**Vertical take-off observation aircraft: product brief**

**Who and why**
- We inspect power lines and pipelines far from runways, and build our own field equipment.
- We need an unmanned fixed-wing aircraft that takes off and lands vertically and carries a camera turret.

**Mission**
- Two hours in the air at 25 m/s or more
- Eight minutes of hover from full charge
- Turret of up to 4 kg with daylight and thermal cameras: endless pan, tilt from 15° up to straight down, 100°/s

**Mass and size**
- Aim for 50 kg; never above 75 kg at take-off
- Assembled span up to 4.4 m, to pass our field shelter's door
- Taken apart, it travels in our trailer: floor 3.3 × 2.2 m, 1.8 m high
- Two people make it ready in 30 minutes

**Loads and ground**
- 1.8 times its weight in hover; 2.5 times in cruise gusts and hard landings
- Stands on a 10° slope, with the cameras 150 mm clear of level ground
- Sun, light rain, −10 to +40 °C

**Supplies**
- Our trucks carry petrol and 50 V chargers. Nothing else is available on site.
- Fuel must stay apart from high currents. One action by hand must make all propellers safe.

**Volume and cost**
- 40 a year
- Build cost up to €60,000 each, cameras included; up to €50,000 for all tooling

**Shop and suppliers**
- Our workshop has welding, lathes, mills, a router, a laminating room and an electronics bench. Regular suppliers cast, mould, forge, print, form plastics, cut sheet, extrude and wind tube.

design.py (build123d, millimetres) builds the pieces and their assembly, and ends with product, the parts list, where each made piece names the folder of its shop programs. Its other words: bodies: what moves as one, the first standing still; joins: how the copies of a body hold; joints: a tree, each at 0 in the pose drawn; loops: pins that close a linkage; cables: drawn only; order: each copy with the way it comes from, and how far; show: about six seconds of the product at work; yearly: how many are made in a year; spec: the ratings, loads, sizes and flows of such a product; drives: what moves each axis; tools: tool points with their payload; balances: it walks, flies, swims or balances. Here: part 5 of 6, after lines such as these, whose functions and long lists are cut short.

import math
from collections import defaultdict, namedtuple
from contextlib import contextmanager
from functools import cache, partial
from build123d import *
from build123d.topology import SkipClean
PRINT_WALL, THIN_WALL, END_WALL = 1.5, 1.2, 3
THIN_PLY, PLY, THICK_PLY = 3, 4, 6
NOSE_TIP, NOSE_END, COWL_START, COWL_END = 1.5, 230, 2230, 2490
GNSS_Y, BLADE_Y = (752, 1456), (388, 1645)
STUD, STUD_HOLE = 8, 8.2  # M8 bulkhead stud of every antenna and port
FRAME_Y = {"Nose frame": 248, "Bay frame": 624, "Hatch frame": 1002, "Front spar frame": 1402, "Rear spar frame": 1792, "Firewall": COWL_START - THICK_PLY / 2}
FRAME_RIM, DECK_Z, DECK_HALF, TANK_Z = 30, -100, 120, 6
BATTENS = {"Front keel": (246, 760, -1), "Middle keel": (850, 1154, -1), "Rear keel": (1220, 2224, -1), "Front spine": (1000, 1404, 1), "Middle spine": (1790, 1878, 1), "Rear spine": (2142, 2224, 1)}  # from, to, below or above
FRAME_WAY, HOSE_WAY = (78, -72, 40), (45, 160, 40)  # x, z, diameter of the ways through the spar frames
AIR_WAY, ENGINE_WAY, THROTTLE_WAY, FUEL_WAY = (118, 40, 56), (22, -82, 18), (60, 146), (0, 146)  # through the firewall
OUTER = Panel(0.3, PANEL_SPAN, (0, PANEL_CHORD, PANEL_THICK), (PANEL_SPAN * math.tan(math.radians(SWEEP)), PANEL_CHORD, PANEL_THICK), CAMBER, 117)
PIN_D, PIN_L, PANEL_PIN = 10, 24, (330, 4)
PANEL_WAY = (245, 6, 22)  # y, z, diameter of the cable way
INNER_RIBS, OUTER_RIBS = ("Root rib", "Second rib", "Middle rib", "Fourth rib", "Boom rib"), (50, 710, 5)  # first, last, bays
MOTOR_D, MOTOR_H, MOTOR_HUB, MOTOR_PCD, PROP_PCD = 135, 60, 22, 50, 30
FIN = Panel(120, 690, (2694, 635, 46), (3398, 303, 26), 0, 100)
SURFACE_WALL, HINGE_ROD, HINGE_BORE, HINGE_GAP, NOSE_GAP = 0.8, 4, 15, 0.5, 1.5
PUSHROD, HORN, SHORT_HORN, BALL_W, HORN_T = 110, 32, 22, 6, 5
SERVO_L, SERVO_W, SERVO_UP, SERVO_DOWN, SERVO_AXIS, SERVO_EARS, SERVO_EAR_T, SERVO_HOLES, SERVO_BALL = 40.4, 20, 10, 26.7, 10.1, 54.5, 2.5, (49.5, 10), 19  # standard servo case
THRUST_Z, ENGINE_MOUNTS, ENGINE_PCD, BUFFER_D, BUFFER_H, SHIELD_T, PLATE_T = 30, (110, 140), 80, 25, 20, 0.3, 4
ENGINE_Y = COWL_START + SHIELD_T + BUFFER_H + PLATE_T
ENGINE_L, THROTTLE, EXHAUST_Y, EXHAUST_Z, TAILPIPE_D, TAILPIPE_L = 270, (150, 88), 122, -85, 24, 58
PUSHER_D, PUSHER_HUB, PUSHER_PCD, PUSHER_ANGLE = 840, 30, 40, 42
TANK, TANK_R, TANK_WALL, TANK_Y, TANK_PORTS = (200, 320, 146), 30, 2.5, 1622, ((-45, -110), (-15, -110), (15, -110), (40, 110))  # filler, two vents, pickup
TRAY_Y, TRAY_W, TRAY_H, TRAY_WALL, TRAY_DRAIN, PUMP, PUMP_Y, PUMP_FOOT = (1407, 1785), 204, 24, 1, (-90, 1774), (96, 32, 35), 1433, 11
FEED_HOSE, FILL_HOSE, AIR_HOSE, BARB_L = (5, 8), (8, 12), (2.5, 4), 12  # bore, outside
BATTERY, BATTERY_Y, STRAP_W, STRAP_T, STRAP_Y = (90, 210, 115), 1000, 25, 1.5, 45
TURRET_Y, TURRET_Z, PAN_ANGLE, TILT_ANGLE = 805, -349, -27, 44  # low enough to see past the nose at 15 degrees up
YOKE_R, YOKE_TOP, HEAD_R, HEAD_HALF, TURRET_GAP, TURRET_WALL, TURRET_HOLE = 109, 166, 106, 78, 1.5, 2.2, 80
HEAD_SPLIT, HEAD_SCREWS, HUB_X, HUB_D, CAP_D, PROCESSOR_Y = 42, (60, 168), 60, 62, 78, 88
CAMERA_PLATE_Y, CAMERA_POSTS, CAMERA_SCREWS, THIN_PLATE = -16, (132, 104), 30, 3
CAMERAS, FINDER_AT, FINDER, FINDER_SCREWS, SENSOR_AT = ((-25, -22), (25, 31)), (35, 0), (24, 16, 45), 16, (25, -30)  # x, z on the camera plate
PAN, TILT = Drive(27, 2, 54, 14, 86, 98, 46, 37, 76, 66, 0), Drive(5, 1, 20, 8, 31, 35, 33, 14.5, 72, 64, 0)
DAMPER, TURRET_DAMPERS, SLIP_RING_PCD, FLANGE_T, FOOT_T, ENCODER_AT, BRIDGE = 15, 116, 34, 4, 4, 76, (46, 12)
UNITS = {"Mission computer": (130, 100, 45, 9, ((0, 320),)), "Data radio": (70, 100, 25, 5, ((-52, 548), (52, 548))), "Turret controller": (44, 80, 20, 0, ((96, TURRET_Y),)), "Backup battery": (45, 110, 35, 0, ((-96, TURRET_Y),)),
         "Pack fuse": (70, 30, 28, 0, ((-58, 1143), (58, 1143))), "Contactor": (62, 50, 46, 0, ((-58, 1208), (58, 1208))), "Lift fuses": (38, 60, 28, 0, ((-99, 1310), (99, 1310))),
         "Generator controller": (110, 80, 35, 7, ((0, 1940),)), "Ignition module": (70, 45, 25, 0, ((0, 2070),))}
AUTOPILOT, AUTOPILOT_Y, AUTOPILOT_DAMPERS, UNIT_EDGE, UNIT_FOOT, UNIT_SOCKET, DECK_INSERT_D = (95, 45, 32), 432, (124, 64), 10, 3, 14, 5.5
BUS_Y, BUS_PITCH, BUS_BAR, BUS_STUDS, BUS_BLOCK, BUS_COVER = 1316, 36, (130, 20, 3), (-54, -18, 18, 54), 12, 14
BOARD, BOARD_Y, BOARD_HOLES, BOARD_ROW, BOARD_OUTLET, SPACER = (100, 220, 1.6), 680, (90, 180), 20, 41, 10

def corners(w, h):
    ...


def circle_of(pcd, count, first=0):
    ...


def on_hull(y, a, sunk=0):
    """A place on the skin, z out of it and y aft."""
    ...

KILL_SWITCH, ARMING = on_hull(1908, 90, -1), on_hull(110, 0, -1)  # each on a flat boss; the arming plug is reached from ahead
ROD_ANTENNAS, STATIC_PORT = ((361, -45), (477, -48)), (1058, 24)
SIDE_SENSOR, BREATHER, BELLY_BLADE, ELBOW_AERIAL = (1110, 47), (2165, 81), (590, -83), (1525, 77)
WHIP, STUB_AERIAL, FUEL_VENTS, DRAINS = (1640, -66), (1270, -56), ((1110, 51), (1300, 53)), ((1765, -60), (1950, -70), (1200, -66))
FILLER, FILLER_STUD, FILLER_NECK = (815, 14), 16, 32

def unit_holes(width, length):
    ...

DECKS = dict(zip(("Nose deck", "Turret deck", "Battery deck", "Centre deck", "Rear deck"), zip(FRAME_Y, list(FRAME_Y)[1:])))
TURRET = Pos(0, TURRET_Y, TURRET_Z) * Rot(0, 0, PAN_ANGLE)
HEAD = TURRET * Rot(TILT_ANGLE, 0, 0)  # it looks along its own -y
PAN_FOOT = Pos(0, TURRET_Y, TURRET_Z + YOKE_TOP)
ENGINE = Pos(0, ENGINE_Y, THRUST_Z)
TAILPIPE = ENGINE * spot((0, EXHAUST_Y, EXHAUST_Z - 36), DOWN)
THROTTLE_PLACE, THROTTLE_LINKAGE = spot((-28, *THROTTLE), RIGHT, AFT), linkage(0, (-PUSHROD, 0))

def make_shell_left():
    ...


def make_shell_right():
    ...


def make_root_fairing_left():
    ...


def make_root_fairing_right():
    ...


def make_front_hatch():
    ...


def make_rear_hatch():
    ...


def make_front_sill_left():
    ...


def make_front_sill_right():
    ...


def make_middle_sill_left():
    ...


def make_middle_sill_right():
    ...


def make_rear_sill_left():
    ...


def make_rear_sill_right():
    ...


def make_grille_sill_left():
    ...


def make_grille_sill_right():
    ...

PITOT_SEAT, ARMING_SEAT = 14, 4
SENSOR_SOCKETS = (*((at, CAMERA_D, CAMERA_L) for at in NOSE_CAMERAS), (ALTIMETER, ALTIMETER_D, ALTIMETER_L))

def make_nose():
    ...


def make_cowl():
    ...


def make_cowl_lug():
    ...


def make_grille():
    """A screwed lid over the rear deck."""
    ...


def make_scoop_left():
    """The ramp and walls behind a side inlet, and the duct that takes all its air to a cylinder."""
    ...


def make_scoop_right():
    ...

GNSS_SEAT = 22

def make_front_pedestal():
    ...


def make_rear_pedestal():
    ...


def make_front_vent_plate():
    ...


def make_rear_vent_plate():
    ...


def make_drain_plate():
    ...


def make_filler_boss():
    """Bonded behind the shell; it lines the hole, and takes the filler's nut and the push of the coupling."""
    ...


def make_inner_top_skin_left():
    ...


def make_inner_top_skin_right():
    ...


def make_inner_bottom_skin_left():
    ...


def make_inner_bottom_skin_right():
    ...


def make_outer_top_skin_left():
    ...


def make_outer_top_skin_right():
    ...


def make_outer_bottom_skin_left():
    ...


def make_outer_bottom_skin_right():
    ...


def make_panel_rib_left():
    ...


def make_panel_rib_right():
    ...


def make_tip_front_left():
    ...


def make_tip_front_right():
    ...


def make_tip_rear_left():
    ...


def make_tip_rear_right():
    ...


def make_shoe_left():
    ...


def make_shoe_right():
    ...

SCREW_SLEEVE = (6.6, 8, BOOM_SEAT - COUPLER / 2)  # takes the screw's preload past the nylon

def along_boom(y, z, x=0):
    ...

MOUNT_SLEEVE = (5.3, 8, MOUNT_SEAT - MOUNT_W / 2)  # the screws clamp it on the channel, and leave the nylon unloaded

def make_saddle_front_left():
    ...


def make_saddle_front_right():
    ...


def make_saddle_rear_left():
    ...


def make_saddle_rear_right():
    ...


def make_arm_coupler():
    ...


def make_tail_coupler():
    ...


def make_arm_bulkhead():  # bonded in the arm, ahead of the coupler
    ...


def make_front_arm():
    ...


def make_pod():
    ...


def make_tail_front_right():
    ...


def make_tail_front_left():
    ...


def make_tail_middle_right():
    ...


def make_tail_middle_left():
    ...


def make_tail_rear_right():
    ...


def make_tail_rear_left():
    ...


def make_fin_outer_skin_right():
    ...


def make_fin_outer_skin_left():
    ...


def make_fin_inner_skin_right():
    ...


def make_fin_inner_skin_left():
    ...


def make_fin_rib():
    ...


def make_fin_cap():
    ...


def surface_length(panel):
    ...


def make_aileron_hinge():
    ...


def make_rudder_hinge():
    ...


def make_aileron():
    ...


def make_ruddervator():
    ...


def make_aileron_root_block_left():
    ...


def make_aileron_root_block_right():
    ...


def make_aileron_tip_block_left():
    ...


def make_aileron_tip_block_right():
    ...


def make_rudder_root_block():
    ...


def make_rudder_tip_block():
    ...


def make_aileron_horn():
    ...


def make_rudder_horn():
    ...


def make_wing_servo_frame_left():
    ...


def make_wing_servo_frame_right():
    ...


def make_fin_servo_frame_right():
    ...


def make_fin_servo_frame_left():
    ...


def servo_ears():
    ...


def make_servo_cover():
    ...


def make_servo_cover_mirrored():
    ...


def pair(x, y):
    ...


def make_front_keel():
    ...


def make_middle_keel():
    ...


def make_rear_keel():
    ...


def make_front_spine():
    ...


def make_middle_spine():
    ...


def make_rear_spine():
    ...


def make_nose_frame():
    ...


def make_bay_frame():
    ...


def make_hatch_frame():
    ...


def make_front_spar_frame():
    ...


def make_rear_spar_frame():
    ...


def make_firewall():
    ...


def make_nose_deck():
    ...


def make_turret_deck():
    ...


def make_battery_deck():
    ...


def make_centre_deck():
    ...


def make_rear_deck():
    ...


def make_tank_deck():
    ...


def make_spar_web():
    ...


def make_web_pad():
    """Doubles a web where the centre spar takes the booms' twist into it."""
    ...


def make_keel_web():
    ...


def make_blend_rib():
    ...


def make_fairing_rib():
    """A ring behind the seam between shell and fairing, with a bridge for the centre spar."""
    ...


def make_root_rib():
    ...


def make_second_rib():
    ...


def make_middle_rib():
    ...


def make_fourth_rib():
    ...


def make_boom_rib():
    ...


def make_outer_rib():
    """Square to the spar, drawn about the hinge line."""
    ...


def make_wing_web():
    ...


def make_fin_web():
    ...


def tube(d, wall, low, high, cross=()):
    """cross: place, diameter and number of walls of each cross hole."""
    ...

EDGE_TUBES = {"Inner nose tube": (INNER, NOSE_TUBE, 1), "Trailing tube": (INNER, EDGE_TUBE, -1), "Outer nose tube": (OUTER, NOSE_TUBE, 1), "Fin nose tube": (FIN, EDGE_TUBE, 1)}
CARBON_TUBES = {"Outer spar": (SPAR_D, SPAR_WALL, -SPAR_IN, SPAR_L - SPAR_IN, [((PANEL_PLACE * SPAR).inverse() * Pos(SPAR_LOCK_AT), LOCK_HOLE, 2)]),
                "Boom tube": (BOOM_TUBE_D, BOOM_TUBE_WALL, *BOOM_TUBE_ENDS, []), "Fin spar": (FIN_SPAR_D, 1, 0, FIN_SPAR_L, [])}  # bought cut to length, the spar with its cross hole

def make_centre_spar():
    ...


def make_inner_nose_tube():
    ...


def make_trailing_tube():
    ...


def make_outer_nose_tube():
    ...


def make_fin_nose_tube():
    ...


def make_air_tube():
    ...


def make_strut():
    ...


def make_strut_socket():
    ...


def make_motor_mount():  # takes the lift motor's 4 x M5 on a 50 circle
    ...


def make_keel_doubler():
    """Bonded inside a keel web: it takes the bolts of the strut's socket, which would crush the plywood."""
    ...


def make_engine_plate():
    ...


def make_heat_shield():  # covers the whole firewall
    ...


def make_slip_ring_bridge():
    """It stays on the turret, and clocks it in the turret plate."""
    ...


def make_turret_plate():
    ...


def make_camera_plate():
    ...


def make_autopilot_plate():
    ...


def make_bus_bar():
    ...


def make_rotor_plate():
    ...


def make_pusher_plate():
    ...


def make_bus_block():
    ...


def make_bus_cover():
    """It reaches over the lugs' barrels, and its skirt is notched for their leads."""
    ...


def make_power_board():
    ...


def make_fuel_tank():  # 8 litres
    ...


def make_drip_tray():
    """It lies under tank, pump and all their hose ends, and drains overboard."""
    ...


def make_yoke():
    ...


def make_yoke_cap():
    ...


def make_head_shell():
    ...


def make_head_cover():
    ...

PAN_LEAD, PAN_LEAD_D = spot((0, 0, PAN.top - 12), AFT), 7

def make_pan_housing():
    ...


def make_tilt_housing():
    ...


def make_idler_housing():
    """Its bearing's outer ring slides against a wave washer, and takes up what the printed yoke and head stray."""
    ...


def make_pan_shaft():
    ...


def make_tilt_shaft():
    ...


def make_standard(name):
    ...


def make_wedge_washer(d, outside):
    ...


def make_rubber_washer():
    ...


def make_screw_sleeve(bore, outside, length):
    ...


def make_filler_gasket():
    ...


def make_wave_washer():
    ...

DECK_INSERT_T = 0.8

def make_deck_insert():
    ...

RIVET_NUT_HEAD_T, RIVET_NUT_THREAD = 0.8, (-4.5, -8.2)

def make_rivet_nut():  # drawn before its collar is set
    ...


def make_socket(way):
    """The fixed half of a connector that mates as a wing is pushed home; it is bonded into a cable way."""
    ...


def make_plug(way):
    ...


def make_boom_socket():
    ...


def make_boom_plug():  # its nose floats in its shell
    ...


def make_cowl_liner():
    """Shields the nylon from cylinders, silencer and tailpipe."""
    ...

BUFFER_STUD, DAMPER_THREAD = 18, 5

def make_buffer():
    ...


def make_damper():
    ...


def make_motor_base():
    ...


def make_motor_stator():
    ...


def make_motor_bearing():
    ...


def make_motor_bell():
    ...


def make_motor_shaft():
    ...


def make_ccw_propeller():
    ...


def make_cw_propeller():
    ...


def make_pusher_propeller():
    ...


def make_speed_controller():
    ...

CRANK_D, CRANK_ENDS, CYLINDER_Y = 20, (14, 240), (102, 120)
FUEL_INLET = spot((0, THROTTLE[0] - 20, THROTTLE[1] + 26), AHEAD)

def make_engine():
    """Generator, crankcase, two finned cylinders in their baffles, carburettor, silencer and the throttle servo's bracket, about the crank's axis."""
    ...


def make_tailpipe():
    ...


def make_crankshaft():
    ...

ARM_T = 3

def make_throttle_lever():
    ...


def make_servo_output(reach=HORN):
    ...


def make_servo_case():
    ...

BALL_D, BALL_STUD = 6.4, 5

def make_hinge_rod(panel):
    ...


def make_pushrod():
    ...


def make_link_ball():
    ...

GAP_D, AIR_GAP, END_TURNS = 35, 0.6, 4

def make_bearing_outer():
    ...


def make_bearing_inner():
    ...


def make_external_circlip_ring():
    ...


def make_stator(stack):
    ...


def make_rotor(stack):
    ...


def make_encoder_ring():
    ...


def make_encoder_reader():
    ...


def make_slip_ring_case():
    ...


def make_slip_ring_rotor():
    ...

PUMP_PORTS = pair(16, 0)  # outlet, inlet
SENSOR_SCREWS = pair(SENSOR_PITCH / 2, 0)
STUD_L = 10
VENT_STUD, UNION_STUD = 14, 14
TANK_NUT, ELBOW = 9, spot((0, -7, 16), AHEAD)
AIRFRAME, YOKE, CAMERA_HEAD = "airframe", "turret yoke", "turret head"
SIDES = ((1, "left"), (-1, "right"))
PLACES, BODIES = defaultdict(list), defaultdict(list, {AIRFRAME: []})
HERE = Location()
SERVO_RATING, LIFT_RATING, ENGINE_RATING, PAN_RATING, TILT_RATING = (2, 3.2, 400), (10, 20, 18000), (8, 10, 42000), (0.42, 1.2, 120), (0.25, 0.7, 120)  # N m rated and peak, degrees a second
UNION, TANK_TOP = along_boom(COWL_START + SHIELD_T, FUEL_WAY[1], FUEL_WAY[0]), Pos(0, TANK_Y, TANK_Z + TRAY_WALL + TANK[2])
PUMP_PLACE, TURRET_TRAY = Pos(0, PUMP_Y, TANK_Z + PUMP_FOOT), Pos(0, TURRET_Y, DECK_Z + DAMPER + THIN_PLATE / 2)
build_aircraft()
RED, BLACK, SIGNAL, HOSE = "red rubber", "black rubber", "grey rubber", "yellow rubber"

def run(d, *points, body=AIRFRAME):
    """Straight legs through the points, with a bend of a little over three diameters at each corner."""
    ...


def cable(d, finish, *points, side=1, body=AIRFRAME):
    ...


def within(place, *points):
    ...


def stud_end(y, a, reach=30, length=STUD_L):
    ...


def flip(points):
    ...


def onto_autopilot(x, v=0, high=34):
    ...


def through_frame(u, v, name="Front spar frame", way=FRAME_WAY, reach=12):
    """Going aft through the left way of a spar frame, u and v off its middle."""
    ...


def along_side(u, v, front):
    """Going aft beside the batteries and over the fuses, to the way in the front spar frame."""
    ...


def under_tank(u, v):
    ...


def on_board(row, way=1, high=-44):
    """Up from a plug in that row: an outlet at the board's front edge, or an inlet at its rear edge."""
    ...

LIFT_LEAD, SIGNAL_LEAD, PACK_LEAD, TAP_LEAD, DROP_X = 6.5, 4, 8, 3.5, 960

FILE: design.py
def pack_cables(side):
    """One pack's leads to the bars, and its taps to the power board and from the generator."""
    (x, fuse), (_, contactor), lift = (UNITS[name][4][1] for name in ("Pack fuse", "Contactor", "Lift fuses"))
    pack, top, low, lid = BATTERY_Y + BATTERY[1] / 2 + 12, DECK_Z + BATTERY[2] - 22, DECK_Z + UNIT_SOCKET, DECK_Z + UNITS["Pack fuse"][2]
    inner, outer, plus, minus, lug = *BUS_STUDS[2:], BUS_Y - BUS_PITCH / 2 - 26, BUS_Y + BUS_PITCH / 2 + 26, DECK_Z + BUS_BLOCK + BUS_BAR[2] + 4.5
    inlet = lambda v: [(side * p[0], p[1] + v, p[2]) for p in on_board((5 + side) / 2, -1, -34 + v)[::-1]]
    generator = lambda u: [(30 + u, 1860, -80), (30 + u, UNITS["Generator controller"][4][0][1] - 40, -80)]
    runs = [(PACK_LEAD, RED, (52, pack, top), (52, fuse, top), (52, fuse, lid)), (PACK_LEAD, RED, (x, fuse + 20, low), (x, contactor - 30, low)),
            (PACK_LEAD, RED, (x, contactor + 30, low), (outer, plus - 12, lug), (outer, plus, lug)),
            (PACK_LEAD, RED, (inner, plus, lug), (inner, plus - 24, lug), (inner, plus - 24, -30), (lift[0], plus - 24, -30), (lift[0], plus - 24, low), (lift[0], lift[1] - 35, low)),
            (PACK_LEAD, BLACK, (40, pack, top), (40, 1180, top), (inner, 1280, top), (inner, minus + 26, top), (inner, minus + 26, lug), (inner, minus, lug)),
            (TAP_LEAD, RED, (72, fuse - 8, lid), (72, fuse - 8, -34), (100, 1110, -34), (100, 780, -34), *inlet(2)),
            (TAP_LEAD, BLACK, (inner + 5, minus, lug), (inner + 5, minus + 14, lug), (40, minus + 14, -20), (100, 1300, -20), (100, 1110, -39), (100, 780, -39), *inlet(-2)),
            (TAP_LEAD, RED, (72, fuse + 8, lid), (72, fuse + 8, -44), (96, 1200, -44), (112, 1260, -58), (96, 1350, -58), *under_tank(11, 2), *generator(4)),
            (TAP_LEAD, BLACK, (outer, minus, lug + 4), (outer, minus + 10, lug + 4), *under_tank(-12, 2), *generator(0))]
    return [cable(*row, side=side) for row in runs]


def supply_cables():
    plug, switch, turret, ignition = [*within(ARMING, (0, 0, -STUD_L), (0, 0, -30)), (80, 260, 60), (0, 583, 140)], within(KILL_SWITCH, (0, 0, -12), (0, 0, -50)), UNITS["Turret controller"][4][0], UNITS["Ignition module"][4][0][1]
    generator, high = UNITS["Generator controller"][4][0][1], through_frame(8, -6, way=HOSE_WAY)
    runs = [*((3, SIGNAL, *on_board(row, high=-36), (8 * row + 8, 520, -36), *onto_autopilot(8 * row + 8, 16, -36)) for row in (-5, -3, -2, -1, 0, 1)),
            *((3, RED, *on_board(row, high=20), *plug[::-1]) for row in (-5, -4)),
            *((3, RED, *plug, (k * 20, 1000, 60), (k * 58, 1208, 30), (k * 58, 1208, DECK_Z + UNITS["Contactor"][2])) for k in (1, -1)),
            (3, RED, *plug, (30, 1000, 140), *high, (76, 1500, 166), (76, 1770, 160), (40, 1840, 150), *switch[::-1]),
            (3, RED, *switch, (20, ignition, -20), (0, ignition, -40), (0, ignition, DECK_Z + UNITS["Ignition module"][2])), (2.5, SIGNAL, *switch, (0, generator - 36, -20), (0, generator - 36, DECK_Z + UNITS["Generator controller"][2])),
            (3, RED, *switch, (112, 1830, 60), (112, PUMP_Y, 60), *within(PUMP_PLACE, (70, 0, 26), (PUMP[0] / 2, 0, 26))),
            *((3, SIGNAL, *on_board(row, high=-56), (turret[0] + u, 736, -56), (turret[0] + u, 742, -90), (turret[0] + u, turret[1] - 45, -90)) for row, u in ((4, -3), (5, 3))),
            (4, SIGNAL, *((-turret[0], turret[1] - 30, z) for z in (DECK_Z + UNITS["Backup battery"][2], -48)), *on_board(2, high=-48)[::-1]),
            (3, SIGNAL, *on_board(3, high=-56), (100, 590, -62), (100, 400, -62), (84, 340, -78), (65, 340, -78)),
            (5, BLACK, (-24.5, ENGINE_Y + 20, THRUST_Z - 49), (-24.5, ENGINE_Y + 20, ENGINE_WAY[1]), (-24.5, 2180, ENGINE_WAY[1]), (-20, 2110, -56), (-20, 2040, -56), (0, 2010, -86), (0, generator + 45, -86)),
            *((4, BLACK, (3 * k, ignition + 27, -87), (3 * k, 2130, -87), (x, 2195, ENGINE_WAY[1]), (x, ENGINE_Y + 36, ENGINE_WAY[1]), (148 * k, ENGINE_Y + 50, -10), (148 * k, ENGINE_Y + y - 24, THRUST_Z), (148 * k, ENGINE_Y + y - 9, THRUST_Z))
              for k, x, y in zip((1, -1), (22, -19.5), CYLINDER_Y))]
    return [*(cable(*row) for row in runs), *pack_cables(1), *pack_cables(-1)]


def signal_cables():
    gnss = lambda k: within(on_hull(GNSS_Y[k], 90), (0, 0, GNSS_SEAT), (0, 0, -30))
    sensor = lambda k: within(SENSOR_SOCKETS[k][0], (0, 0, -SENSOR_SOCKETS[k][2]), (0, 0, -SENSOR_SOCKETS[k][2] - 30))
    high = lambda u, v: [*through_frame(u, v, way=HOSE_WAY)[::-1], (30 + u, 1000, 140 + v)]
    radio = lambda x, v: [(x, UNITS["Data radio"][4][0][1] + v, z) for z in (-52, DECK_Z + UNITS["Data radio"][2] - 7 * (abs(x) in (31, 52, 73)))]
    ahead = lambda u, v, front: [*under_tank(u, v + 8)[:1:-1], through_frame(u, v + 8)[1], *along_side(u, v, front)[-2::-1]]
    turret = UNITS["Turret controller"][4][0]
    runs = [(3, BLACK, *flip([*stud_end(*WHIP), (72, WHIP[0], -70), (74, 1560, -59), *ahead(-2.5, 4.5, 620)[2:], *radio(73, 20)])),
            (3, BLACK, *flip([*stud_end(*STUB_AERIAL), (132, 1260, -116), (132, 1240, -60), (126, 620, -56), *radio(73, -10)])),
            (3, BLACK, *stud_end(*BELLY_BLADE, 40), (0, 570, -116), (0, 570, -52), *radio(31, 0)),
            (3, SIGNAL, (0, 375, -86), (0, 386, -86), (0, 388, -68), (0, AUTOPILOT_Y - 27, -68)),
            (3, SIGNAL, (65, 352, -78), (82, 352, -78), (106, 400, -66), (108, 600, -66), (108, turret[1], -56), (108, turret[1], -80)),
            *((3, SIGNAL, (k * 58, 370, -78), (k * 58, 380, -78), (k * 80, 390, -72), (k * 80, 476, -72), (k * 52, 482, -87), (k * 52, 493, -87)) for k in (1, -1)),
            (4, SIGNAL, (turret[0] - 8, turret[1], -80), (turret[0] - 8, turret[1], -26), (0, TURRET_Y, -26), (0, TURRET_Y, -52)),
            (2.5, BLACK, (turret[0], turret[1] + 45, -90), (turret[0], 884, -92), (0, 884, -97), *within(PAN_FOOT, (0, 20.5, PAN_LEAD.position.Z), (0, 20.5, PAN.stator + PAN.stack + END_TURNS))),
            (3, BLACK, *gnss(0), (0, 640, 100), *onto_autopilot(0, -8)), (3, BLACK, *gnss(1), *high(-8, 4), *onto_autopilot(8, -8)),
            (3, BLACK, *stud_end(BLADE_Y[0], 90), *radio(-52, 0)), (3, BLACK, *stud_end(BLADE_Y[1], 90, 24), (58, 1560, 184), (58, 1470, 176), *high(0, 8), *onto_autopilot(16, -8)),
            (3, BLACK, *stud_end(*ELBOW_AERIAL, 22), (62, 1480, 180), *high(7, 4), *radio(52, 0)),
            (3, SIGNAL, *within(ENGINE * THROTTLE_PLACE * THROTTLE_LINKAGE.servo, (0, 0, -SERVO_DOWN), (0, 0, -70)), *((THROTTLE_WAY[0], COWL_START + y, THROTTLE_WAY[1]) for y in (20, -40)), *ahead(2.5, 4.5, 560), *onto_autopilot(26, 4, -16)),
            (2.5, SIGNAL, *flip([(20, UNITS["Generator controller"][4][0][1] - 40, -76), (20, 1860, -70), *ahead(2.5, 4.5, 560), *onto_autopilot(26, 4, -16)])),
            *((3, SIGNAL, *sensor(k), (12 * k - 12, 240, -70), (12 * k - 12, 270, -70)) for k in range(3)),
            (2.5, SIGNAL, (3, PITOT_SEAT + 7, 0), (8, 140, 0), (24, 240, -66), (24, 270, -70)), (3, SIGNAL, *stud_end(*SIDE_SENSOR), (100, 1000, 110), *onto_autopilot(32, -8))]
    aerials = [(3, BLACK, stud_end(*at)[0], stud_end(*at, 22)[1], (stud_end(*at)[0].X + 14, at[0], -104), (stud_end(*at)[0].X + 14, at[0], -76), (104, y, -86), (87, y, -86)) for at, y in zip(ROD_ANTENNAS, (530, 560))]
    return [*(cable(*row) for row in runs), *(cable(*row, side=side) for row in aerials for side, _ in SIDES)]


def hoses():
    """Air to the airspeed sensor. Fuel is pumped in at the filler, and drawn from the tank's floor through pump, valve and firewall union to the carburettor. Each end is crimped on a barb."""
    port = lambda k: within(TANK_TOP * Pos(*TANK_PORTS[k]) * ELBOW, (0, 0, 30), (0, 0, 0))
    pump = lambda k, high: [(PUMP_PORTS[k][0], PUMP_Y, z) for z in (high, TANK_Z + PUMP_FOOT + PUMP[2])]
    way = lambda u, v: flip(through_frame(u, v, way=HOSE_WAY, reach=20))
    vent = lambda k: flip(stud_end(*FUEL_VENTS[k], 56, VENT_STUD - PRINT_WALL))
    air, feed, fill = AIR_HOSE[1], FEED_HOSE[1], FILL_HOSE[1]
    runs = [(air, "clear", (0, PITOT_SEAT + 6, 0), (0, 60, 0), (-16, 300, 34), *onto_autopilot(-16, -8)),
            (air, "clear", *stud_end(*STATIC_PORT, 50), (120, 1000, 70), *onto_autopilot(24, -8)), (air, "clear", *flip([*stud_end(*STATIC_PORT, 50), (120, 1000, 70), *onto_autopilot(24, -8)])),
            (fill, HOSE, *flip(stud_end(*FILLER, 80, 15)), (-70, 1100, 90), *way(6, -3), *port(0)),
            (feed, HOSE, *vent(1), *way(-3, 8), *port(1)), (feed, HOSE, *vent(0), *way(-9, -3), *port(2)),
            (feed, HOSE, *port(3)[::-1], (TANK_PORTS[3][0], PUMP_Y + 8, port(3)[0].Z), *pump(1, 100)),
            (feed, HOSE, *pump(0, 100)[::-1], (-114, PUMP_Y, 100), (-114, 1830, 100), (-20, 2100, FUEL_WAY[1]), *within(UNION, (0, 0, -70), (0, 0, -UNION_STUD))),
            (feed, HOSE, *within(UNION, (0, 0, 4), (0, 0, 40)), *within(ENGINE * FUEL_INLET, (0, 0, 40), (0, 0, 0))),
            (feed, HOSE, (*TRAY_DRAIN, TANK_Z - PLY - BARB_L), (*TRAY_DRAIN, -44), (-70, 1750, -84), *flip(stud_end(*DRAINS[0], 40, STUD_L - PRINT_WALL)[::-1]))]
    return [cable(*row) for row in runs]


def turret_cables():
    down = lambda k: within(TURRET, (2 * k, 0, YOKE_TOP + PAN.shaft - 8), (2 * k, 0, YOKE_TOP - 9), (60 * k, 0, YOKE_TOP - 9), (100 * k, 0, 85))
    video = lambda x, z: [(x, PROCESSOR_Y - 42, z), (x, PROCESSOR_Y - 22, z)]
    leads = [[(x, CAMERA_PLATE_Y + back, z), *video(0.9 * x, 0.8 * z)] for (x, z), back in ((CAMERAS[0], 0), (CAMERAS[1], 0), (FINDER_AT, 0), (SENSOR_AT, THIN_PLATE + 9))]
    return [*(cable(2.5, SIGNAL, *within(HEAD, *lead), body=CAMERA_HEAD) for lead in leads),
            cable(2.5, BLACK, *down(1), *within(TURRET, (100, 0, 21), (HUB_X + TILT.stator + TILT.stack + END_TURNS, 0, 21)), body=YOKE),
            {"d": 3, "finish": SIGNAL, "through": run(3, *down(-1), *within(TURRET, (-100, 0, 0), (-80, 0, 0)), body=YOKE) + run(3, *within(HEAD, (-64, 0, 0), (-10, 0, 0), *video(-10, 0)[1:]), body=CAMERA_HEAD)}]


# ======================================================================== the pieces
GREY, DARK, SILVER = "#c8cad0 paint", "black plastic", "aluminium"
ALUMINIUM = "aluminium 6061-T6"


def both_hands(*names):
    return [f"{name} {hand}" for name in names for _, hand in SIDES]


# The paint is two-pack polyurethane, which bears petrol
MADE = (("ASA", GREY, (*both_hands("Shell", "Root fairing", "Inner top skin", "Inner bottom skin", "Outer top skin", "Outer bottom skin", "Fin outer skin", "Fin inner skin"), "Front hatch", "Aileron", "Ruddervator")),
        ("PA12", GREY, (*both_hands("Saddle front", "Saddle rear", "Tail front", "Tail middle", "Tail rear", "Tip front", "Tip rear", "Shoe", "Aileron root block", "Aileron tip block"), "Nose", "Rear hatch", "Cowl", "Pod", "Fin cap",
                        "Front pedestal", "Rear pedestal", "Front vent plate", "Rear vent plate", "Drain plate", "Rudder root block", "Rudder tip block", "Aileron horn", "Rudder horn", "Aileron hinge", "Rudder hinge", "Servo cover", "Servo cover mirrored",
                        "Yoke", "Yoke cap", "Head shell", "Head cover")),
        ("PA12", "#3a3632 paint", ("Grille", *both_hands("Scoop"))),
        ("PA12", "light grey plastic", (*both_hands("Front sill", "Middle sill", "Rear sill", "Grille sill", "Panel rib", "Wing servo frame", "Fin servo frame"), "Cowl lug", "Arm coupler", "Tail coupler", "Arm bulkhead", "Fin rib",
                                        "Bus block", "Bus cover", "Drip tray", "Filler boss")),
        ("ABS", "light grey plastic", tuple(EDGE_TUBES)),
        ("plywood", "plywood", (*FRAME_Y, *DECKS, *BATTENS, *INNER_RIBS, "Tank deck", "Spar web", "Web pad", "Keel web", "Fairing rib", "Blend rib", "Outer rib", "Wing web", "Fin web")),
        (ALUMINIUM, SILVER, ("Air tube", "Keel doubler", "Motor mount", "Engine plate", "Turret plate", "Slip ring bridge", "Camera plate", "Autopilot plate", "Pusher plate", "Pan housing", "Tilt housing", "Idler housing", "Pan shaft", "Tilt shaft")),
        (ALUMINIUM, "black anodised", ("Strut", "Strut socket", "Rotor plate")), ("aluminium 6063-T6", SILVER, ("Centre spar",)), ("aluminium 5052-H32", GREY, ("Front arm",)),
        ("stainless steel 304", "stainless steel", ("Heat shield",)), ("copper", "copper", ("Bus bar",)), ("HDPE", "white plastic", ("Fuel tank",)), ("FR4", "green plastic", ("Power board",)))
# Machine screws have a locking patch on the thread, unless a lock nut or wedge washer secures them
STANDARD = {"Hatch screw": "ISO7380 M4x10", "Cowl screw": "ISO7380 M4x12", "Boom screw": "ISO7380 M6x10", "Pan screw": "ISO4762 M4x10", "Deck screw": "ISO4762 M4x8", "Arm screw": "ISO7380 M3x12", "Damper screw": "ISO7380 M4x8", "Tray washer": "ISO7089 M4", "Mount washer": "ISO7089 M5", "Spacer screw": "ISO7380 M3x8",
            "Plate screw": "ISO4762 M3x6", "Sensor screw": "ISO4762 M3x8", "Post screw": "ISO4762 M3x40", "Yoke screw": "ISO4762 M4x16", "Motor screw": "ISO4762 M5x12", "Rotor screw": "ISO4762 M4x30", "Pusher screw": "ISO4762 M5x45",
            "Engine screw": "ISO4762 M6x12", "Terminal screw": "ISO4762 M6x12", "Socket bolt": "ISO4762 M6x65", "Strut screw": "ISO4762 M5x50",
            "Cover screw": "TAPPING 2.9x9.5", "Servo screw": "TAPPING 2.9x9.5", "Hub screw": "TAPPING 2.9x13", "Head screw": "TAPPING 2.9x16", "Controller screw": "TAPPING 3.5x13", "Lug screw": "TAPPING 3.5x16", "Shoe screw": "TAPPING 4.2x16",
            "Stud nut": "ISO4035 M8", "Filler nut": "ISO4035 M16", "Plate nut": "ISO10511 M4", "Strut nut": "ISO7040 M5", "Lock nut": "ISO7040 M6", "Washer": "ISO7089 M6", "Insert M3": "INSERT M3x5", "Insert M4": "INSERT M4x8", "Insert M6": "INSERT M6x8",
            "Tip dowel": "ISO2338 6x20", "Wing pin": f"ISO2338 {PIN_D}x{PIN_L}"}
PITCH = {3: 0.5, 4: 0.7, 5: 0.8, 6: 1, 8: 1.25, 16: 2, 24: 1.5}

def tapped(d, depth, spots=((0, 0),), place=HERE):
    return [{"male": False, "d": d, "pitch": PITCH[d], "from": start, "to": end} for x, y in spots for start, end in [[[round(v, 3) for v in p] for p in within(place, (x, y, 0), (x, y, depth))]]]


def threaded(d, start, end, male=True):
    return [{"male": male, "d": d, "pitch": PITCH[d], "from": [0, 0, start], "to": [0, 0, end]}]


def bought(title, grams, finish=DARK, material="ABS", threads=None, **more):
    return {"bought": title, "finish": finish, "material": material, "grams": grams, **({"threads": threads} if threads else {}), **more}


def metal(title, grams, finish=SILVER, threads=None, material=ALUMINIUM, **more):
    return bought(title, grams, finish, material, threads, **more)


def steel(title, grams, threads=None, **more):
    return bought(title, grams, "steel", "steel C45", threads, **more)


def carbon_tube(d, wall, low, high, cross):
    return bought(f"roll-wrapped carbon tube {d} x {wall} x {high - low}" + ", cross-drilled" * len(cross), round(1.55e-3 * math.pi * (d - wall) * wall * (high - low)), "#1c1a19 plastic", "carbon fibre")


def boxed(name, title, grams, finish="black anodised"):
    return {name: metal(title, grams, finish, None if name in UNITS else tapped(4, 8, unit_holes(*AUTOPILOT[:2])))}


LIFT_MOTOR, PETROL_ENGINE = "brushless outrunner motor 135 x 60, 50 V, 80 rpm/V, 5 kW, with Hall sensor", "twin two-stroke engine 120 cc, 7 kW, with cylinder baffles, silencer and 50 V 600 W starter motor and generator"
SERVO, BALL_LINK, SLIP_RING, COVER_SET = "servo 40 x 20, metal gears, 7.4 V, 3.2 N m, with arm", "M3 pushrod with two ball links, 110 centres", "capsule slip ring 22, 18 ways, 2 A", "pitot cover with tag"
THIN_BEARING, EYE = "sealed ball bearing 61806-2RS, 30 x 42 x 7", ((0, HORN),)
PAN_MOTOR, TILT_MOTOR = (f"potted frameless gimbal motor 50 x {drive.stack}, 24 V, {rating[0]} N m" for drive, rating in ((PAN, PAN_RATING), (TILT, TILT_RATING)))
M8_STUD = threaded(STUD, 0, -STUD_L)
BOUGHT = {
    "Lift motor base": metal(LIFT_MOTOR, 130, "black anodised", tapped(5, 8, circle_of(MOTOR_PCD, 4, 45))), "Lift motor stator": metal(LIFT_MOTOR, 520, "copper", material="copper"), "Lift motor bearing": steel(LIFT_MOTOR, 30),
    "Lift motor bell": metal(LIFT_MOTOR, 330, "black anodised"), "Lift motor shaft": metal(LIFT_MOTOR, 110, SILVER, tapped(4, -12, circle_of(PROP_PCD, 4, 45), Pos(0, 0, MOTOR_H + MOTOR_HUB))),
    "Propeller CCW": bought("carbon propeller 42 x 16, anticlockwise", 230, "#1c1a19 plastic", "PA6-GF30"), "Propeller CW": bought("carbon propeller 42 x 16, clockwise", 230, "#1c1a19 plastic", "PA6-GF30"),
    "Pusher propeller": bought("wooden pusher propeller 33 x 14", 280, "walnut", "beech"), "Speed controller": metal("brushless speed controller 50 V 200 A, with propeller parking", 280),
    "Engine": metal(PETROL_ENGINE, 3300, SILVER, tapped(6, 10, circle_of(ENGINE_PCD, 4, 45), along_boom(0, 0)) + tapped(3, -10, servo_ears(), THROTTLE_PLACE * THROTTLE_LINKAGE.servo) + tapped(TAILPIPE_D, -14, place=ENGINE.inverse() * TAILPIPE)),
    "Tailpipe": bought("screw-in tailpipe 24 x 58, M24 x 1.5", 55, "stainless steel", "stainless steel 304", threaded(TAILPIPE_D, 0, -10)), "Crankshaft": steel(PETROL_ENGINE, 600, tapped(5, -14, circle_of(PUSHER_PCD, 4, 45), Pos(0, 0, ENGINE_L))),
    "Throttle lever": steel(PETROL_ENGINE, 10, tapped(3, -ARM_T, EYE, Pos(0, 0, -BALL_W / 2))),
    "Engine buffer": bought("rubber buffer mount 25 x 20 M6, two studs", 28, BLACK, "rubber", threaded(6, 0, -BUFFER_STUD) + threaded(6, BUFFER_H, BUFFER_H + BUFFER_STUD)),
    "Damper": bought("rubber damper 15 x 15, tapped M4 at both ends", 7, BLACK, "rubber", tapped(4, DAMPER_THREAD) + tapped(4, -DAMPER_THREAD, place=Pos(0, 0, DAMPER))),
    "Servo case": bought(SERVO, 62), "Servo output": metal(SERVO, 5, SILVER, tapped(3, -ARM_T, EYE, Pos(0, 0, SERVO_BALL - BALL_W / 2))),
    "Short servo output": metal(SERVO, 4, SILVER, tapped(3, -ARM_T, ((0, SHORT_HORN),), Pos(0, 0, SERVO_BALL - BALL_W / 2))),
    "Rotor washer": steel("wedge lock washer pair M4, 4.4 x 7.6 x 1.8", 0.4), "Pusher washer": steel("wedge lock washer pair M5, 5.4 x 9 x 1.8", 0.5), "Rubber washer": bought("EPDM washer 8 x 16 x 2", 0.4, BLACK, "rubber EPDM"),
    "Filler gasket": bought("NBR gasket 17 x 52 x 1", 2.3, BLACK, "rubber NBR"), "Wave washer": bought("wave washer 37.6 x 41.6 x 0.4 for a 42 bearing, free height 3, 25 N at 1.5", 0.8, "blackened spring steel", "spring steel", flexible=True),
    "Screw sleeve": metal("compression limiter M6, 6.6 x 8 x 2", 0.3, "brass", material="brass C360"), "Mount sleeve": metal("compression limiter M5, 5.3 x 8 x 5", 1.2, "brass", material="brass C360"),
    "Rivet nut": steel("blind rivet nut M3, flat head, sheet 0.5-2, steel", 0.9, threaded(3, *RIVET_NUT_THREAD, male=False)),
    "Deck insert": metal("flanged knurled press-in insert M4 for 4 panels", 0.7, "brass", threaded(4, -PLY, DECK_INSERT_T, male=False), "brass C360"),
    **{name: carbon_tube(*row) for name, row in CARBON_TUBES.items()},
    "Boom socket": bought("keyed floating blind-mate socket 44 x 18, 2 x 200 A and 6 x 7.5 A", 26), "Boom plug": bought("keyed floating blind-mate plug 44 x 18, 2 x 200 A and 6 x 7.5 A", 26),
    "Panel socket": bought("keyed floating blind-mate socket 22, 6 x 7.5 A", 8), "Panel plug": bought("keyed floating blind-mate plug 22, 6 x 7.5 A", 8),
    "Cowl liner": bought("self-adhesive heat barrier, aluminised glass cloth 1 mm, 550 C", 90, SILVER, "fabric", flexible=True),
    **{f"{kind} hinge rod": bought(f"pultruded carbon rod {HINGE_ROD} x {surface_length(panel) + 2 * HINGE_BORE}", grams, material="PA6-GF30") for kind, panel, grams in (("Aileron", OUTER, 16), ("Rudder", FIN, 12))},
    "Pushrod": steel(BALL_LINK, 8), "Link ball": steel(BALL_LINK, 1.3, threaded(3, -BALL_W / 2, -BALL_W / 2 - BALL_STUD)),
    "Bearing outer ring": steel(THIN_BEARING, 12), "Bearing inner ring": steel(THIN_BEARING, 10.2), "Circlip": bought("shaft circlip DIN 471 30 x 1.5, groove 28.6 x 1.6", 3.158, "blackened spring steel", "spring steel"),
    "Pan stator": metal(PAN_MOTOR, 118, "copper", material="copper"), "Pan rotor": steel(PAN_MOTOR, 49), "Tilt stator": metal(TILT_MOTOR, 83, "copper", material="copper"), "Tilt rotor": steel(TILT_MOTOR, 32.5),
    "Encoder ring": steel("magnetic encoder ring 38, bore 26", 16), "Encoder reader": bought("absolute encoder read head 50, 5 V, 19 bit", 6, "green plastic"),
    "Slip ring case": bought(SLIP_RING, 18), "Slip ring rotor": bought(SLIP_RING, 8),
    "Thermal window": bought("germanium window 84 x 2.5", 74, "#15100f plastic", "glass"), "Daylight window": bought("coated glass window 70 x 2.5", 24, "#241515 plastic", "glass"), "Sight window": bought("coated glass window 34 x 2.5", 6, "#15100f plastic", "glass"),
    "Thermal camera": bought("thermal camera 640 x 512, 35 mm lens, 12 V 2 W", 190, threads=tapped(3, 6, corners(CAMERA_SCREWS, CAMERA_SCREWS))), "Daylight camera": bought("zoom camera block 10x, 12 V 3 W", 150, threads=tapped(3, 6, corners(CAMERA_SCREWS, CAMERA_SCREWS))),
    "Rangefinder": bought("laser rangefinder module 5 V 1 W", 30, threads=tapped(3, 6, pair(FINDER_SCREWS / 2, 0))), "Desiccant": bought("desiccant cartridge 36 with humidity indicator", 12),
    "Video processor": metal("video tracker and encoder 12 V 8 W, with 5 V 1 A for its ports", 240), "Inertial sensor": bought("inertial sensor module 5 V", 12),
    "Battery": bought("lithium battery pack 12S 44 V 22 Ah, with protection and thermistor", 4000, "#28406a plastic"),
    **boxed("Autopilot", "autopilot 12 V 5 W, with airspeed sensor, satellite receivers and five separately fed servo outputs", 150), **boxed("Mission computer", "mission computer 18 to 60 V 25 W, with 12 V 4 A for its ports", 450), **boxed("Data radio", "data radio 12 V 10 W", 160),
    **boxed("Turret controller", "two-axis gimbal controller 24 V 5 A, with 12 V passed through", 70), **boxed("Lift fuses", "covered two-way fuse block 80 V, 2 x 175 A", 60, DARK),
    **boxed("Pack fuse", "covered fuse 350 A 80 V, with two 20 A taps on its battery side", 75, DARK), **boxed("Contactor", "sealed contactor 350 A 80 V with precharge, coil 12 V 2 W", 230, DARK),
    **boxed("Generator controller", "starter-generator controller 50 V 600 W, with two separate outputs and an enable input", 320),
    **boxed("Backup battery", "lithium backup battery 4S 14.8 V 2.2 Ah 25 A, with protection and thermistor", 260, "#28406a plastic"),
    "Fuel pump": metal("sealed fuel pump 12 V 8 W with filter and normally closed shut-off valve", 130, "black anodised"), **boxed("Ignition module", "twin ignition module 12 V 8 W", 140, SILVER),
    "Ring lug": metal("cable lug 35 mm2, M6", 9, "tin", material="copper"), "Spacer": metal("hexagon standoff M3 x 10, tapped through", 1.6, "brass", tapped(3, SPACER), "brass C360"),
    "Battery strap": bought("webbing strap 25 with cam buckle", 40, "black fabric", "fabric", flexible=True), "Tank strap": bought("webbing strap 25 with cam buckle", 45, "black fabric", "fabric", flexible=True),
    "Lead grommet": bought(f"sleeve grommet for a {PAN_LEAD_D} hole, bore 4.5", 0.3, BLACK, "rubber EPDM"), "Boom grommet": bought("cable grommet for a 25 hole, 0.8 to 1.5 wall", 1.5, BLACK, "rubber EPDM"), "Firewall grommet": bought("cable grommet for an 18 hole, 6.5 wall", 2, BLACK, "silicone"),
    "Spar grommet": bought("cable grommet for a 30 hole, 1.5 wall", 2, BLACK, "rubber NBR"), "Frame grommet": bought("cable grommet for a 40 hole, 4 wall, sealed round its leads", 5, BLACK, "rubber NBR"),
    "Filler fitting": bought("expanding tank fitting 14 with nut, elbow and barb for 8 hose", 8, BLACK, "rubber NBR"), "Tank fitting": bought("expanding tank fitting 14 with nut, elbow and barb for 5 hose", 7, BLACK, "rubber NBR"),
    "Tank pickup": bought("expanding tank fitting 14 with nut, elbow, barb for 5 hose, dip tube and filter", 13, BLACK, "rubber NBR"),
    "Fuel union": metal("bulkhead union M8 with barbs for 5 hose", 9, "brass", threaded(STUD, 0, -UNION_STUD), "brass C360"), "Drain": metal("drain spout M8 with barb for 5 hose", 3, "black anodised", M8_STUD),
    "Foot": bought("rubber foot for 32 x 2 tube", 52, "#55565c rubber", "rubber"),
    "Spar lock": metal("flat-head thumb screw M6 x 80", 22, "black anodised", threaded(6, 0, -80)), "Tail lock": metal("flat-head thumb screw M6 x 20", 14, "black anodised", threaded(6, 0, -20)),
    "Nose camera": bought("navigation camera 44 x 58, 12 V 2 W", 70, threads=tapped(3, 7, SENSOR_SCREWS)), "Altimeter": bought("radar altimeter 60 x 22, 12 V 2 W", 60, threads=tapped(3, 7, SENSOR_SCREWS)),
    "Satellite antenna": bought("multiband satellite antenna 52 x 24", 40, threads=tapped(3, 7, SENSOR_SCREWS)), "Blade antenna": bought("blade antenna 1090 MHz", 28, threads=M8_STUD),
    "Rod antenna": bought("rod antenna 2.4 GHz, 165 long", 30, threads=M8_STUD), "Whip antenna": bought("rod antenna 900 MHz, 267 long", 45, threads=M8_STUD), "Stub antenna": bought("stub antenna 5.8 GHz, 45 long", 12, threads=M8_STUD),
    "Elbow antenna": bought("elbow antenna 868 MHz, 45 long", 12, threads=M8_STUD),
    "Arming plug": bought("two-pole arming plug with panel socket, 12 V 5 A", 12, "#c0281e plastic", threads=M8_STUD), "Kill switch": bought("sealed toggle switch 12 V 5 A", 14, "#c0281e plastic", threads=threaded(STUD, 0, -12)),
    "Breather": bought("screw-in breather 38", 14, threads=M8_STUD), "Static port": bought("static port with plate 40 x 40", 8, GREY, threads=M8_STUD), "Side sensor": bought("outside air temperature sensor", 8, "grey plastic", threads=M8_STUD),
    "Fuel vent": metal("two-way fuel vent with roll-over valve and barb for 5 hose", 12, "chrome", threaded(STUD, 0, -VENT_STUD)), "Filler": metal("flush pressure-fuelling coupling 64, with check valve, cap and barb for 8 hose", 45, "black anodised", threaded(FILLER_STUD, 0, -16)),
    "Navigation light": bought("navigation light 28, 12 V 2 W", 9, "#30343a plastic"), "Pitot": metal("heated pitot tube 8 x 108, 12 V 10 W", 30, SILVER, threaded(STUD, 0, -PITOT_SEAT - 6)),
    "Pitot cover": bought(COVER_SET, 9, "#b3201c rubber", "silicone"), "Tag": bought(COVER_SET, 8, "#1d2f4a fabric", "fabric")}
PIECES = {**{name: {"folder": name.lower().replace(" ", "_"), "material": material, "finish": finish} for material, finish, names in MADE for name in names}, **{name: {"bought": size} for name, size in STANDARD.items()}, **BOUGHT}


def copies(name, piece):
    return [place * piece for place in PLACES[name]]


if __name__ == "__main__":
    assembly = Compound(children=[
        *copies("Shell left", make_shell_left()),  # Shell left
        *copies("Shell right", make_shell_right()),  # Shell right
        *copies("Root fairing left", make_root_fairing_left()),  # Root fairing left
        *copies("Root fairing right", make_root_fairing_right()),  # Root fairing right
        *copies("Inner top skin left", make_inner_top_skin_left()),  # Inner top skin left
        *copies("Inner top skin right", make_inner_top_skin_right()),  # Inner top skin right
        *copies("Inner bottom skin left", make_inner_bottom_skin_left()),  # Inner bottom skin left
        *copies("Inner bottom skin right", make_inner_bottom_skin_right()),  # Inner bottom skin right
        *copies("Outer top skin left", make_outer_top_skin_left()),  # Outer top skin left
        *copies("Outer top skin right", make_outer_top_skin_right()),  # Outer top skin right
        *copies("Outer bottom skin left", make_outer_bottom_skin_left()),  # Outer bottom skin left
        *copies("Outer bottom skin right", make_outer_bottom_skin_right()),  # Outer bottom skin right
        *copies("Fin outer skin left", make_fin_outer_skin_left()),  # Fin outer skin left
        *copies("Fin outer skin right", make_fin_outer_skin_right()),  # Fin outer skin right
        *copies("Fin inner skin left", make_fin_inner_skin_left()),  # Fin inner skin left
        *copies("Fin inner skin right", make_fin_inner_skin_right()),  # Fin inner skin right
        *copies("Front hatch", make_front_hatch()),  # Front hatch
        *copies("Aileron", make_aileron()),  # Aileron
        *copies("Ruddervator", make_ruddervator()),  # Ruddervator
        *copies("Saddle front left", make_saddle_front_left()),  # Saddle front left
        *copies("Saddle front right", make_saddle_front_right()),  # Saddle front right
        *copies("Saddle rear left", make_saddle_rear_left()),  # Saddle rear left
        *copies("Saddle rear right", make_saddle_rear_right()),  # Saddle rear right
        *copies("Tail front left", make_tail_front_left()),  # Tail front left
        *copies("Tail front right", make_tail_front_right()),  # Tail front right
        *copies("Tail middle left", make_tail_middle_left()),  # Tail middle left
        *copies("Tail middle right", make_tail_middle_right()),  # Tail middle right
        *copies("Tail rear left", make_tail_rear_left()),  # Tail rear left
        *copies("Tail rear right", make_tail_rear_right()),  # Tail rear right
        *copies("Tip front left", make_tip_front_left()),  # Tip front left
        *copies("Tip front right", make_tip_front_right()),  # Tip front right
        *copies("Tip rear left", make_tip_rear_left()),  # Tip rear left
        *copies("Tip rear right", make_tip_rear_right()),  # Tip rear right
        *copies("Shoe left", make_shoe_left()),  # Shoe left
        *copies("Shoe right", make_shoe_right()),  # Shoe right
        *copies("Aileron root block left", make_aileron_root_block_left()),  # Aileron root block left
        *copies("Aileron root block right", make_aileron_root_block_right()),  # Aileron root block right
        *copies("Aileron tip block left", make_aileron_tip_block_left()),  # Aileron tip block left
        *copies("Aileron tip block right", make_aileron_tip_block_right()),  # Aileron tip block right
        *copies("Nose", make_nose()),  # Nose
        *copies("Rear hatch", make_rear_hatch()),  # Rear hatch
        *copies("Cowl", make_cowl()),  # Cowl
        *copies("Pod", make_pod()),  # Pod
        *copies("Fin cap", make_fin_cap()),  # Fin cap
        *copies("Front pedestal", make_front_pedestal()),  # Front pedestal
        *copies("Rear pedestal", make_rear_pedestal()),  # Rear pedestal
        *copies("Front vent plate", make_front_vent_plate()),  # Front vent plate
        *copies("Rear vent plate", make_rear_vent_plate()),  # Rear vent plate
        *copies("Drain plate", make_drain_plate()),  # Drain plate
        *copies("Rudder root block", make_rudder_root_block()),  # Rudder root block
        *copies("Rudder tip block", make_rudder_tip_block()),  # Rudder tip block
        *copies("Aileron horn", make_aileron_horn()),  # Aileron horn
        *copies("Rudder horn", make_rudder_horn()),  # Rudder horn
        *copies("Aileron hinge", make_aileron_hinge()),  # Aileron hinge
        *copies("Rudder hinge", make_rudder_hinge()),  # Rudder hinge
        *copies("Servo cover", make_servo_cover()),  # Servo cover
        *copies("Servo cover mirrored", make_servo_cover_mirrored()),  # Servo cover mirrored
        *copies("Yoke", make_yoke()),  # Yoke
        *copies("Yoke cap", make_yoke_cap()),  # Yoke cap
        *copies("Head shell", make_head_shell()),  # Head shell
        *copies("Head cover", make_head_cover()),  # Head cover
        *copies("Grille", make_grille()),  # Grille
        *copies("Scoop left", make_scoop_left()),  # Scoop left
        *copies("Scoop right", make_scoop_right()),  # Scoop right
        *copies("Front sill left", make_front_sill_left()),  # Front sill left
        *copies("Front sill right", make_front_sill_right()),  # Front sill right
        *copies("Middle sill left", make_middle_sill_left()),  # Middle sill left
        *copies("Middle sill right", make_middle_sill_right()),  # Middle sill right
        *copies("Rear sill left", make_rear_sill_left()),  # Rear sill left
        *copies("Rear sill right", make_rear_sill_right()),  # Rear sill right
        *copies("Grille sill left", make_grille_sill_left()),  # Grille sill left
        *copies("Grille sill right", make_grille_sill_right()),  # Grille sill right
        *copies("Panel rib left", make_panel_rib_left()),  # Panel rib left
        *copies("Panel rib right", make_panel_rib_right()),  # Panel rib right
        *copies("Wing servo frame left", make_wing_servo_frame_left()),  # Wing servo frame left
        *copies("Wing servo frame right", make_wing_servo_frame_right()),  # Wing servo frame right
        *copies("Fin servo frame left", make_fin_servo_frame_left()),  # Fin servo frame left
        *copies("Fin servo frame right", make_fin_servo_frame_right()),  # Fin servo frame right
        *copies("Cowl lug", make_cowl_lug()),  # Cowl lug
        *copies("Arm coupler", make_arm_coupler()),  # Arm coupler
        *copies("Tail coupler", make_tail_coupler()),  # Tail coupler
        *copies("Arm bulkhead", make_arm_bulkhead()),  # Arm bulkhead
        *copies("Fin rib", make_fin_rib()),  # Fin rib
        *copies("Bus block", make_bus_block()),  # Bus block
        *copies("Bus cover", make_bus_cover()),  # Bus cover
        *copies("Drip tray", make_drip_tray()),  # Drip tray
        *copies("Filler boss", make_filler_boss()),  # Filler boss
        *copies("Inner nose tube", make_inner_nose_tube()),  # Inner nose tube
        *copies("Trailing tube", make_trailing_tube()),  # Trailing tube
        *copies("Outer nose tube", make_outer_nose_tube()),  # Outer nose tube
        *copies("Fin nose tube", make_fin_nose_tube()),  # Fin nose tube
        *copies("Nose frame", make_nose_frame()),  # Nose frame
        *copies("Bay frame", make_bay_frame()),  # Bay frame
        *copies("Hatch frame", make_hatch_frame()),  # Hatch frame
        *copies("Front spar frame", make_front_spar_frame()),  # Front spar frame
        *copies("Rear spar frame", make_rear_spar_frame()),  # Rear spar frame
        *copies("Firewall", make_firewall()),  # Firewall
        *copies("Nose deck", make_nose_deck()),  # Nose deck
        *copies("Turret deck", make_turret_deck()),  # Turret deck
        *copies("Battery deck", make_battery_deck()),  # Battery deck
        *copies("Centre deck", make_centre_deck()),  # Centre deck
        *copies("Rear deck", make_rear_deck()),  # Rear deck
        *copies("Front keel", make_front_keel()),  # Front keel
        *copies("Middle keel", make_middle_keel()),  # Middle keel
        *copies("Rear keel", make_rear_keel()),  # Rear keel
        *copies("Front spine", make_front_spine()),  # Front spine
        *copies("Middle spine", make_middle_spine()),  # Middle spine
        *copies("Rear spine", make_rear_spine()),  # Rear spine
        *copies("Tank deck", make_tank_deck()),  # Tank deck
        *copies("Spar web", make_spar_web()),  # Spar web
        *copies("Web pad", make_web_pad()),  # Web pad
        *copies("Keel web", make_keel_web()),  # Keel web
        *copies("Fairing rib", make_fairing_rib()),  # Fairing rib
        *copies("Blend rib", make_blend_rib()),  # Blend rib
        *copies("Root rib", make_root_rib()),  # Root rib
        *copies("Second rib", make_second_rib()),  # Second rib
        *copies("Middle rib", make_middle_rib()),  # Middle rib
        *copies("Fourth rib", make_fourth_rib()),  # Fourth rib
        *copies("Boom rib", make_boom_rib()),  # Boom rib
        *copies("Outer rib", make_outer_rib()),  # Outer rib
        *copies("Wing web", make_wing_web()),  # Wing web
        *copies("Fin web", make_fin_web()),  # Fin web
        *copies("Centre spar", make_centre_spar()),  # Centre spar
        *copies("Air tube", make_air_tube()),  # Air tube
        *copies("Keel doubler", make_keel_doubler()),  # Keel doubler
        *copies("Motor mount", make_motor_mount()),  # Motor mount
        *copies("Engine plate", make_engine_plate()),  # Engine plate
        *copies("Turret plate", make_turret_plate()),  # Turret plate
        *copies("Slip ring bridge", make_slip_ring_bridge()),  # Slip ring bridge
        *copies("Camera plate", make_camera_plate()),  # Camera plate
        *copies("Autopilot plate", make_autopilot_plate()),  # Autopilot plate
        *copies("Pusher plate", make_pusher_plate()),  # Pusher plate
        *copies("Pan housing", make_pan_housing()),  # Pan housing
        *copies("Tilt housing", make_tilt_housing()),  # Tilt housing
        *copies("Idler housing", make_idler_housing()),  # Idler housing
        *copies("Pan shaft", make_pan_shaft()),  # Pan shaft
        *copies("Tilt shaft", make_tilt_shaft()),  # Tilt shaft
        *copies("Strut", make_strut()),  # Strut
        *copies("Strut socket", make_strut_socket()),  # Strut socket
        *copies("Rotor plate", make_rotor_plate()),  # Rotor plate
        *copies("Front arm", make_front_arm()),  # Front arm
        *copies("Heat shield", make_heat_shield()),  # Heat shield
        *copies("Bus bar", make_bus_bar()),  # Bus bar
        *copies("Fuel tank", make_fuel_tank()),  # Fuel tank
        *copies("Power board", make_power_board()),  # Power board
        *copies("Hatch screw", make_standard(STANDARD["Hatch screw"])),  # Hatch screw
        *copies("Cowl screw", make_standard(STANDARD["Cowl screw"])),  # Cowl screw
        *copies("Boom screw", make_standard(STANDARD["Boom screw"])),  # Boom screw
        *copies("Pan screw", make_standard(STANDARD["Pan screw"])),  # Pan screw
        *copies("Deck screw", make_standard(STANDARD["Deck screw"])),  # Deck screw
        *copies("Arm screw", make_standard(STANDARD["Arm screw"])),  # Arm screw
        *copies("Damper screw", make_standard(STANDARD["Damper screw"])),  # Damper screw
        *copies("Tray washer", make_standard(STANDARD["Tray washer"])),  # Tray washer
        *copies("Mount washer", make_standard(STANDARD["Mount washer"])),  # Mount washer
        *copies("Spacer screw", make_standard(STANDARD["Spacer screw"])),  # Spacer screw
        *copies("Plate screw", make_standard(STANDARD["Plate screw"])),  # Plate screw
        *copies("Sensor screw", make_standard(STANDARD["Sensor screw"])),  # Sensor screw
        *copies("Post screw", make_standard(STANDARD["Post screw"])),  # Post screw
        *copies("Yoke screw", make_standard(STANDARD["Yoke screw"])),  # Yoke screw
        *copies("Motor screw", make_standard(STANDARD["Motor screw"])),  # Motor screw
        *copies("Rotor screw", make_standard(STANDARD["Rotor screw"])),  # Rotor screw
        *copies("Pusher screw", make_standard(STANDARD["Pusher screw"])),  # Pusher screw
        *copies("Engine screw", make_standard(STANDARD["Engine screw"])),  # Engine screw
        *copies("Terminal screw", make_standard(STANDARD["Terminal screw"])),  # Terminal screw
        *copies("Socket bolt", make_standard(STANDARD["Socket bolt"])),  # Socket bolt
        *copies("Strut screw", make_standard(STANDARD["Strut screw"])),  # Strut screw
        *copies("Cover screw", make_standard(STANDARD["Cover screw"])),  # Cover screw
        *copies("Servo screw", make_standard(STANDARD["Servo screw"])),  # Servo screw
        *copies("Hub screw", make_standard(STANDARD["Hub screw"])),  # Hub screw
        *copies("Head screw", make_standard(STANDARD["Head screw"])),  # Head screw
        *copies("Controller screw", make_standard(STANDARD["Controller screw"])),  # Controller screw
        *copies("Lug screw", make_standard(STANDARD["Lug screw"])),  # Lug screw
        *copies("Shoe screw", make_standard(STANDARD["Shoe screw"])),  # Shoe screw
        *copies("Stud nut", make_standard(STANDARD["Stud nut"])),  # Stud nut
        *copies("Filler nut", make_standard(STANDARD["Filler nut"])),  # Filler nut
        *copies("Plate nut", make_standard(STANDARD["Plate nut"])),  # Plate nut
        *copies("Strut nut", make_standard(STANDARD["Strut nut"])),  # Strut nut
        *copies("Lock nut", make_standard(STANDARD["Lock nut"])),  # Lock nut
        *copies("Washer", make_standard(STANDARD["Washer"])),  # Washer
        *copies("Insert M3", make_standard(STANDARD["Insert M3"])),  # Insert M3
        *copies("Insert M4", make_standard(STANDARD["Insert M4"])),  # Insert M4
        *copies("Insert M6", make_standard(STANDARD["Insert M6"])),  # Insert M6
        *copies("Tip dowel", make_standard(STANDARD["Tip dowel"])),  # Tip dowel
        *copies("Wing pin", make_standard(STANDARD["Wing pin"])),  # Wing pin
        *copies("Lift motor base", make_motor_base()),  # Lift motor base
        *copies("Lift motor stator", make_motor_stator()),  # Lift motor stator
        *copies("Lift motor bearing", make_motor_bearing()),  # Lift motor bearing
        *copies("Lift motor bell", make_motor_bell()),  # Lift motor bell
        *copies("Lift motor shaft", make_motor_shaft()),  # Lift motor shaft
        *copies("Propeller CCW", make_ccw_propeller()),  # Propeller CCW
        *copies("Propeller CW", make_cw_propeller()),  # Propeller CW
        *copies("Pusher propeller", make_pusher_propeller()),  # Pusher propeller
        *copies("Speed controller", make_speed_controller()),  # Speed controller
        *copies("Engine", make_engine()),  # Engine
        *copies("Tailpipe", make_tailpipe()),  # Tailpipe
        *copies("Crankshaft", make_crankshaft()),  # Crankshaft
        *copies("Throttle lever", make_throttle_lever()),  # Throttle lever
        *copies("Engine buffer", make_buffer()),  # Engine buffer
        *copies("Damper", make_damper()),  # Damper
        *copies("Servo case", make_servo_case()),  # Servo case
        *copies("Servo output", make_servo_output()),  # Servo output
        *copies("Short servo output", make_servo_output(SHORT_HORN)),  # Short servo output
        *copies("Rotor washer", make_wedge_washer(4, 7.6)),  # Rotor washer
        *copies("Pusher washer", make_wedge_washer(5, 9)),  # Pusher washer
        *copies("Rubber washer", make_rubber_washer()),  # Rubber washer
        *copies("Filler gasket", make_filler_gasket()),  # Filler gasket
        *copies("Wave washer", make_wave_washer()),  # Wave washer
        *copies("Screw sleeve", make_screw_sleeve(*SCREW_SLEEVE)),  # Screw sleeve
        *copies("Mount sleeve", make_screw_sleeve(*MOUNT_SLEEVE)),  # Mount sleeve
        *copies("Rivet nut", make_rivet_nut()),  # Rivet nut
        *copies("Deck insert", make_deck_insert()),  # Deck insert
        *copies("Outer spar", tube(*CARBON_TUBES["Outer spar"])),  # Outer spar
        *copies("Boom tube", tube(*CARBON_TUBES["Boom tube"])),  # Boom tube
        *copies("Fin spar", tube(*CARBON_TUBES["Fin spar"])),  # Fin spar
        *copies("Boom socket", make_boom_socket()),  # Boom socket
        *copies("Boom plug", make_boom_plug()),  # Boom plug
        *copies("Panel socket", make_socket(PANEL_WAY[2])),  # Panel socket
        *copies("Panel plug", make_plug(PANEL_WAY[2])),  # Panel plug
        *copies("Cowl liner", make_cowl_liner()),  # Cowl liner
        *copies("Aileron hinge rod", make_hinge_rod(OUTER)),  # Aileron hinge rod
        *copies("Rudder hinge rod", make_hinge_rod(FIN)),  # Rudder hinge rod
        *copies("Pushrod", make_pushrod()),  # Pushrod
        *copies("Link ball", make_link_ball()),  # Link ball
        *copies("Bearing outer ring", make_bearing_outer()),  # Bearing outer ring
        *copies("Bearing inner ring", make_bearing_inner()),  # Bearing inner ring
        *copies("Circlip", make_external_circlip_ring()),  # Circlip
        *copies("Pan stator", make_stator(PAN.stack)),  # Pan stator
        *copies("Pan rotor", make_rotor(PAN.stack)),  # Pan rotor
        *copies("Tilt stator", make_stator(TILT.stack)),  # Tilt stator
        *copies("Tilt rotor", make_rotor(TILT.stack)),  # Tilt rotor
        *copies("Encoder ring", make_encoder_ring()),  # Encoder ring
        *copies("Encoder reader", make_encoder_reader()),  # Encoder reader
        *copies("Slip ring case", make_slip_ring_case()),  # Slip ring case
        *copies("Slip ring rotor", make_slip_ring_rotor()),  # Slip ring rotor
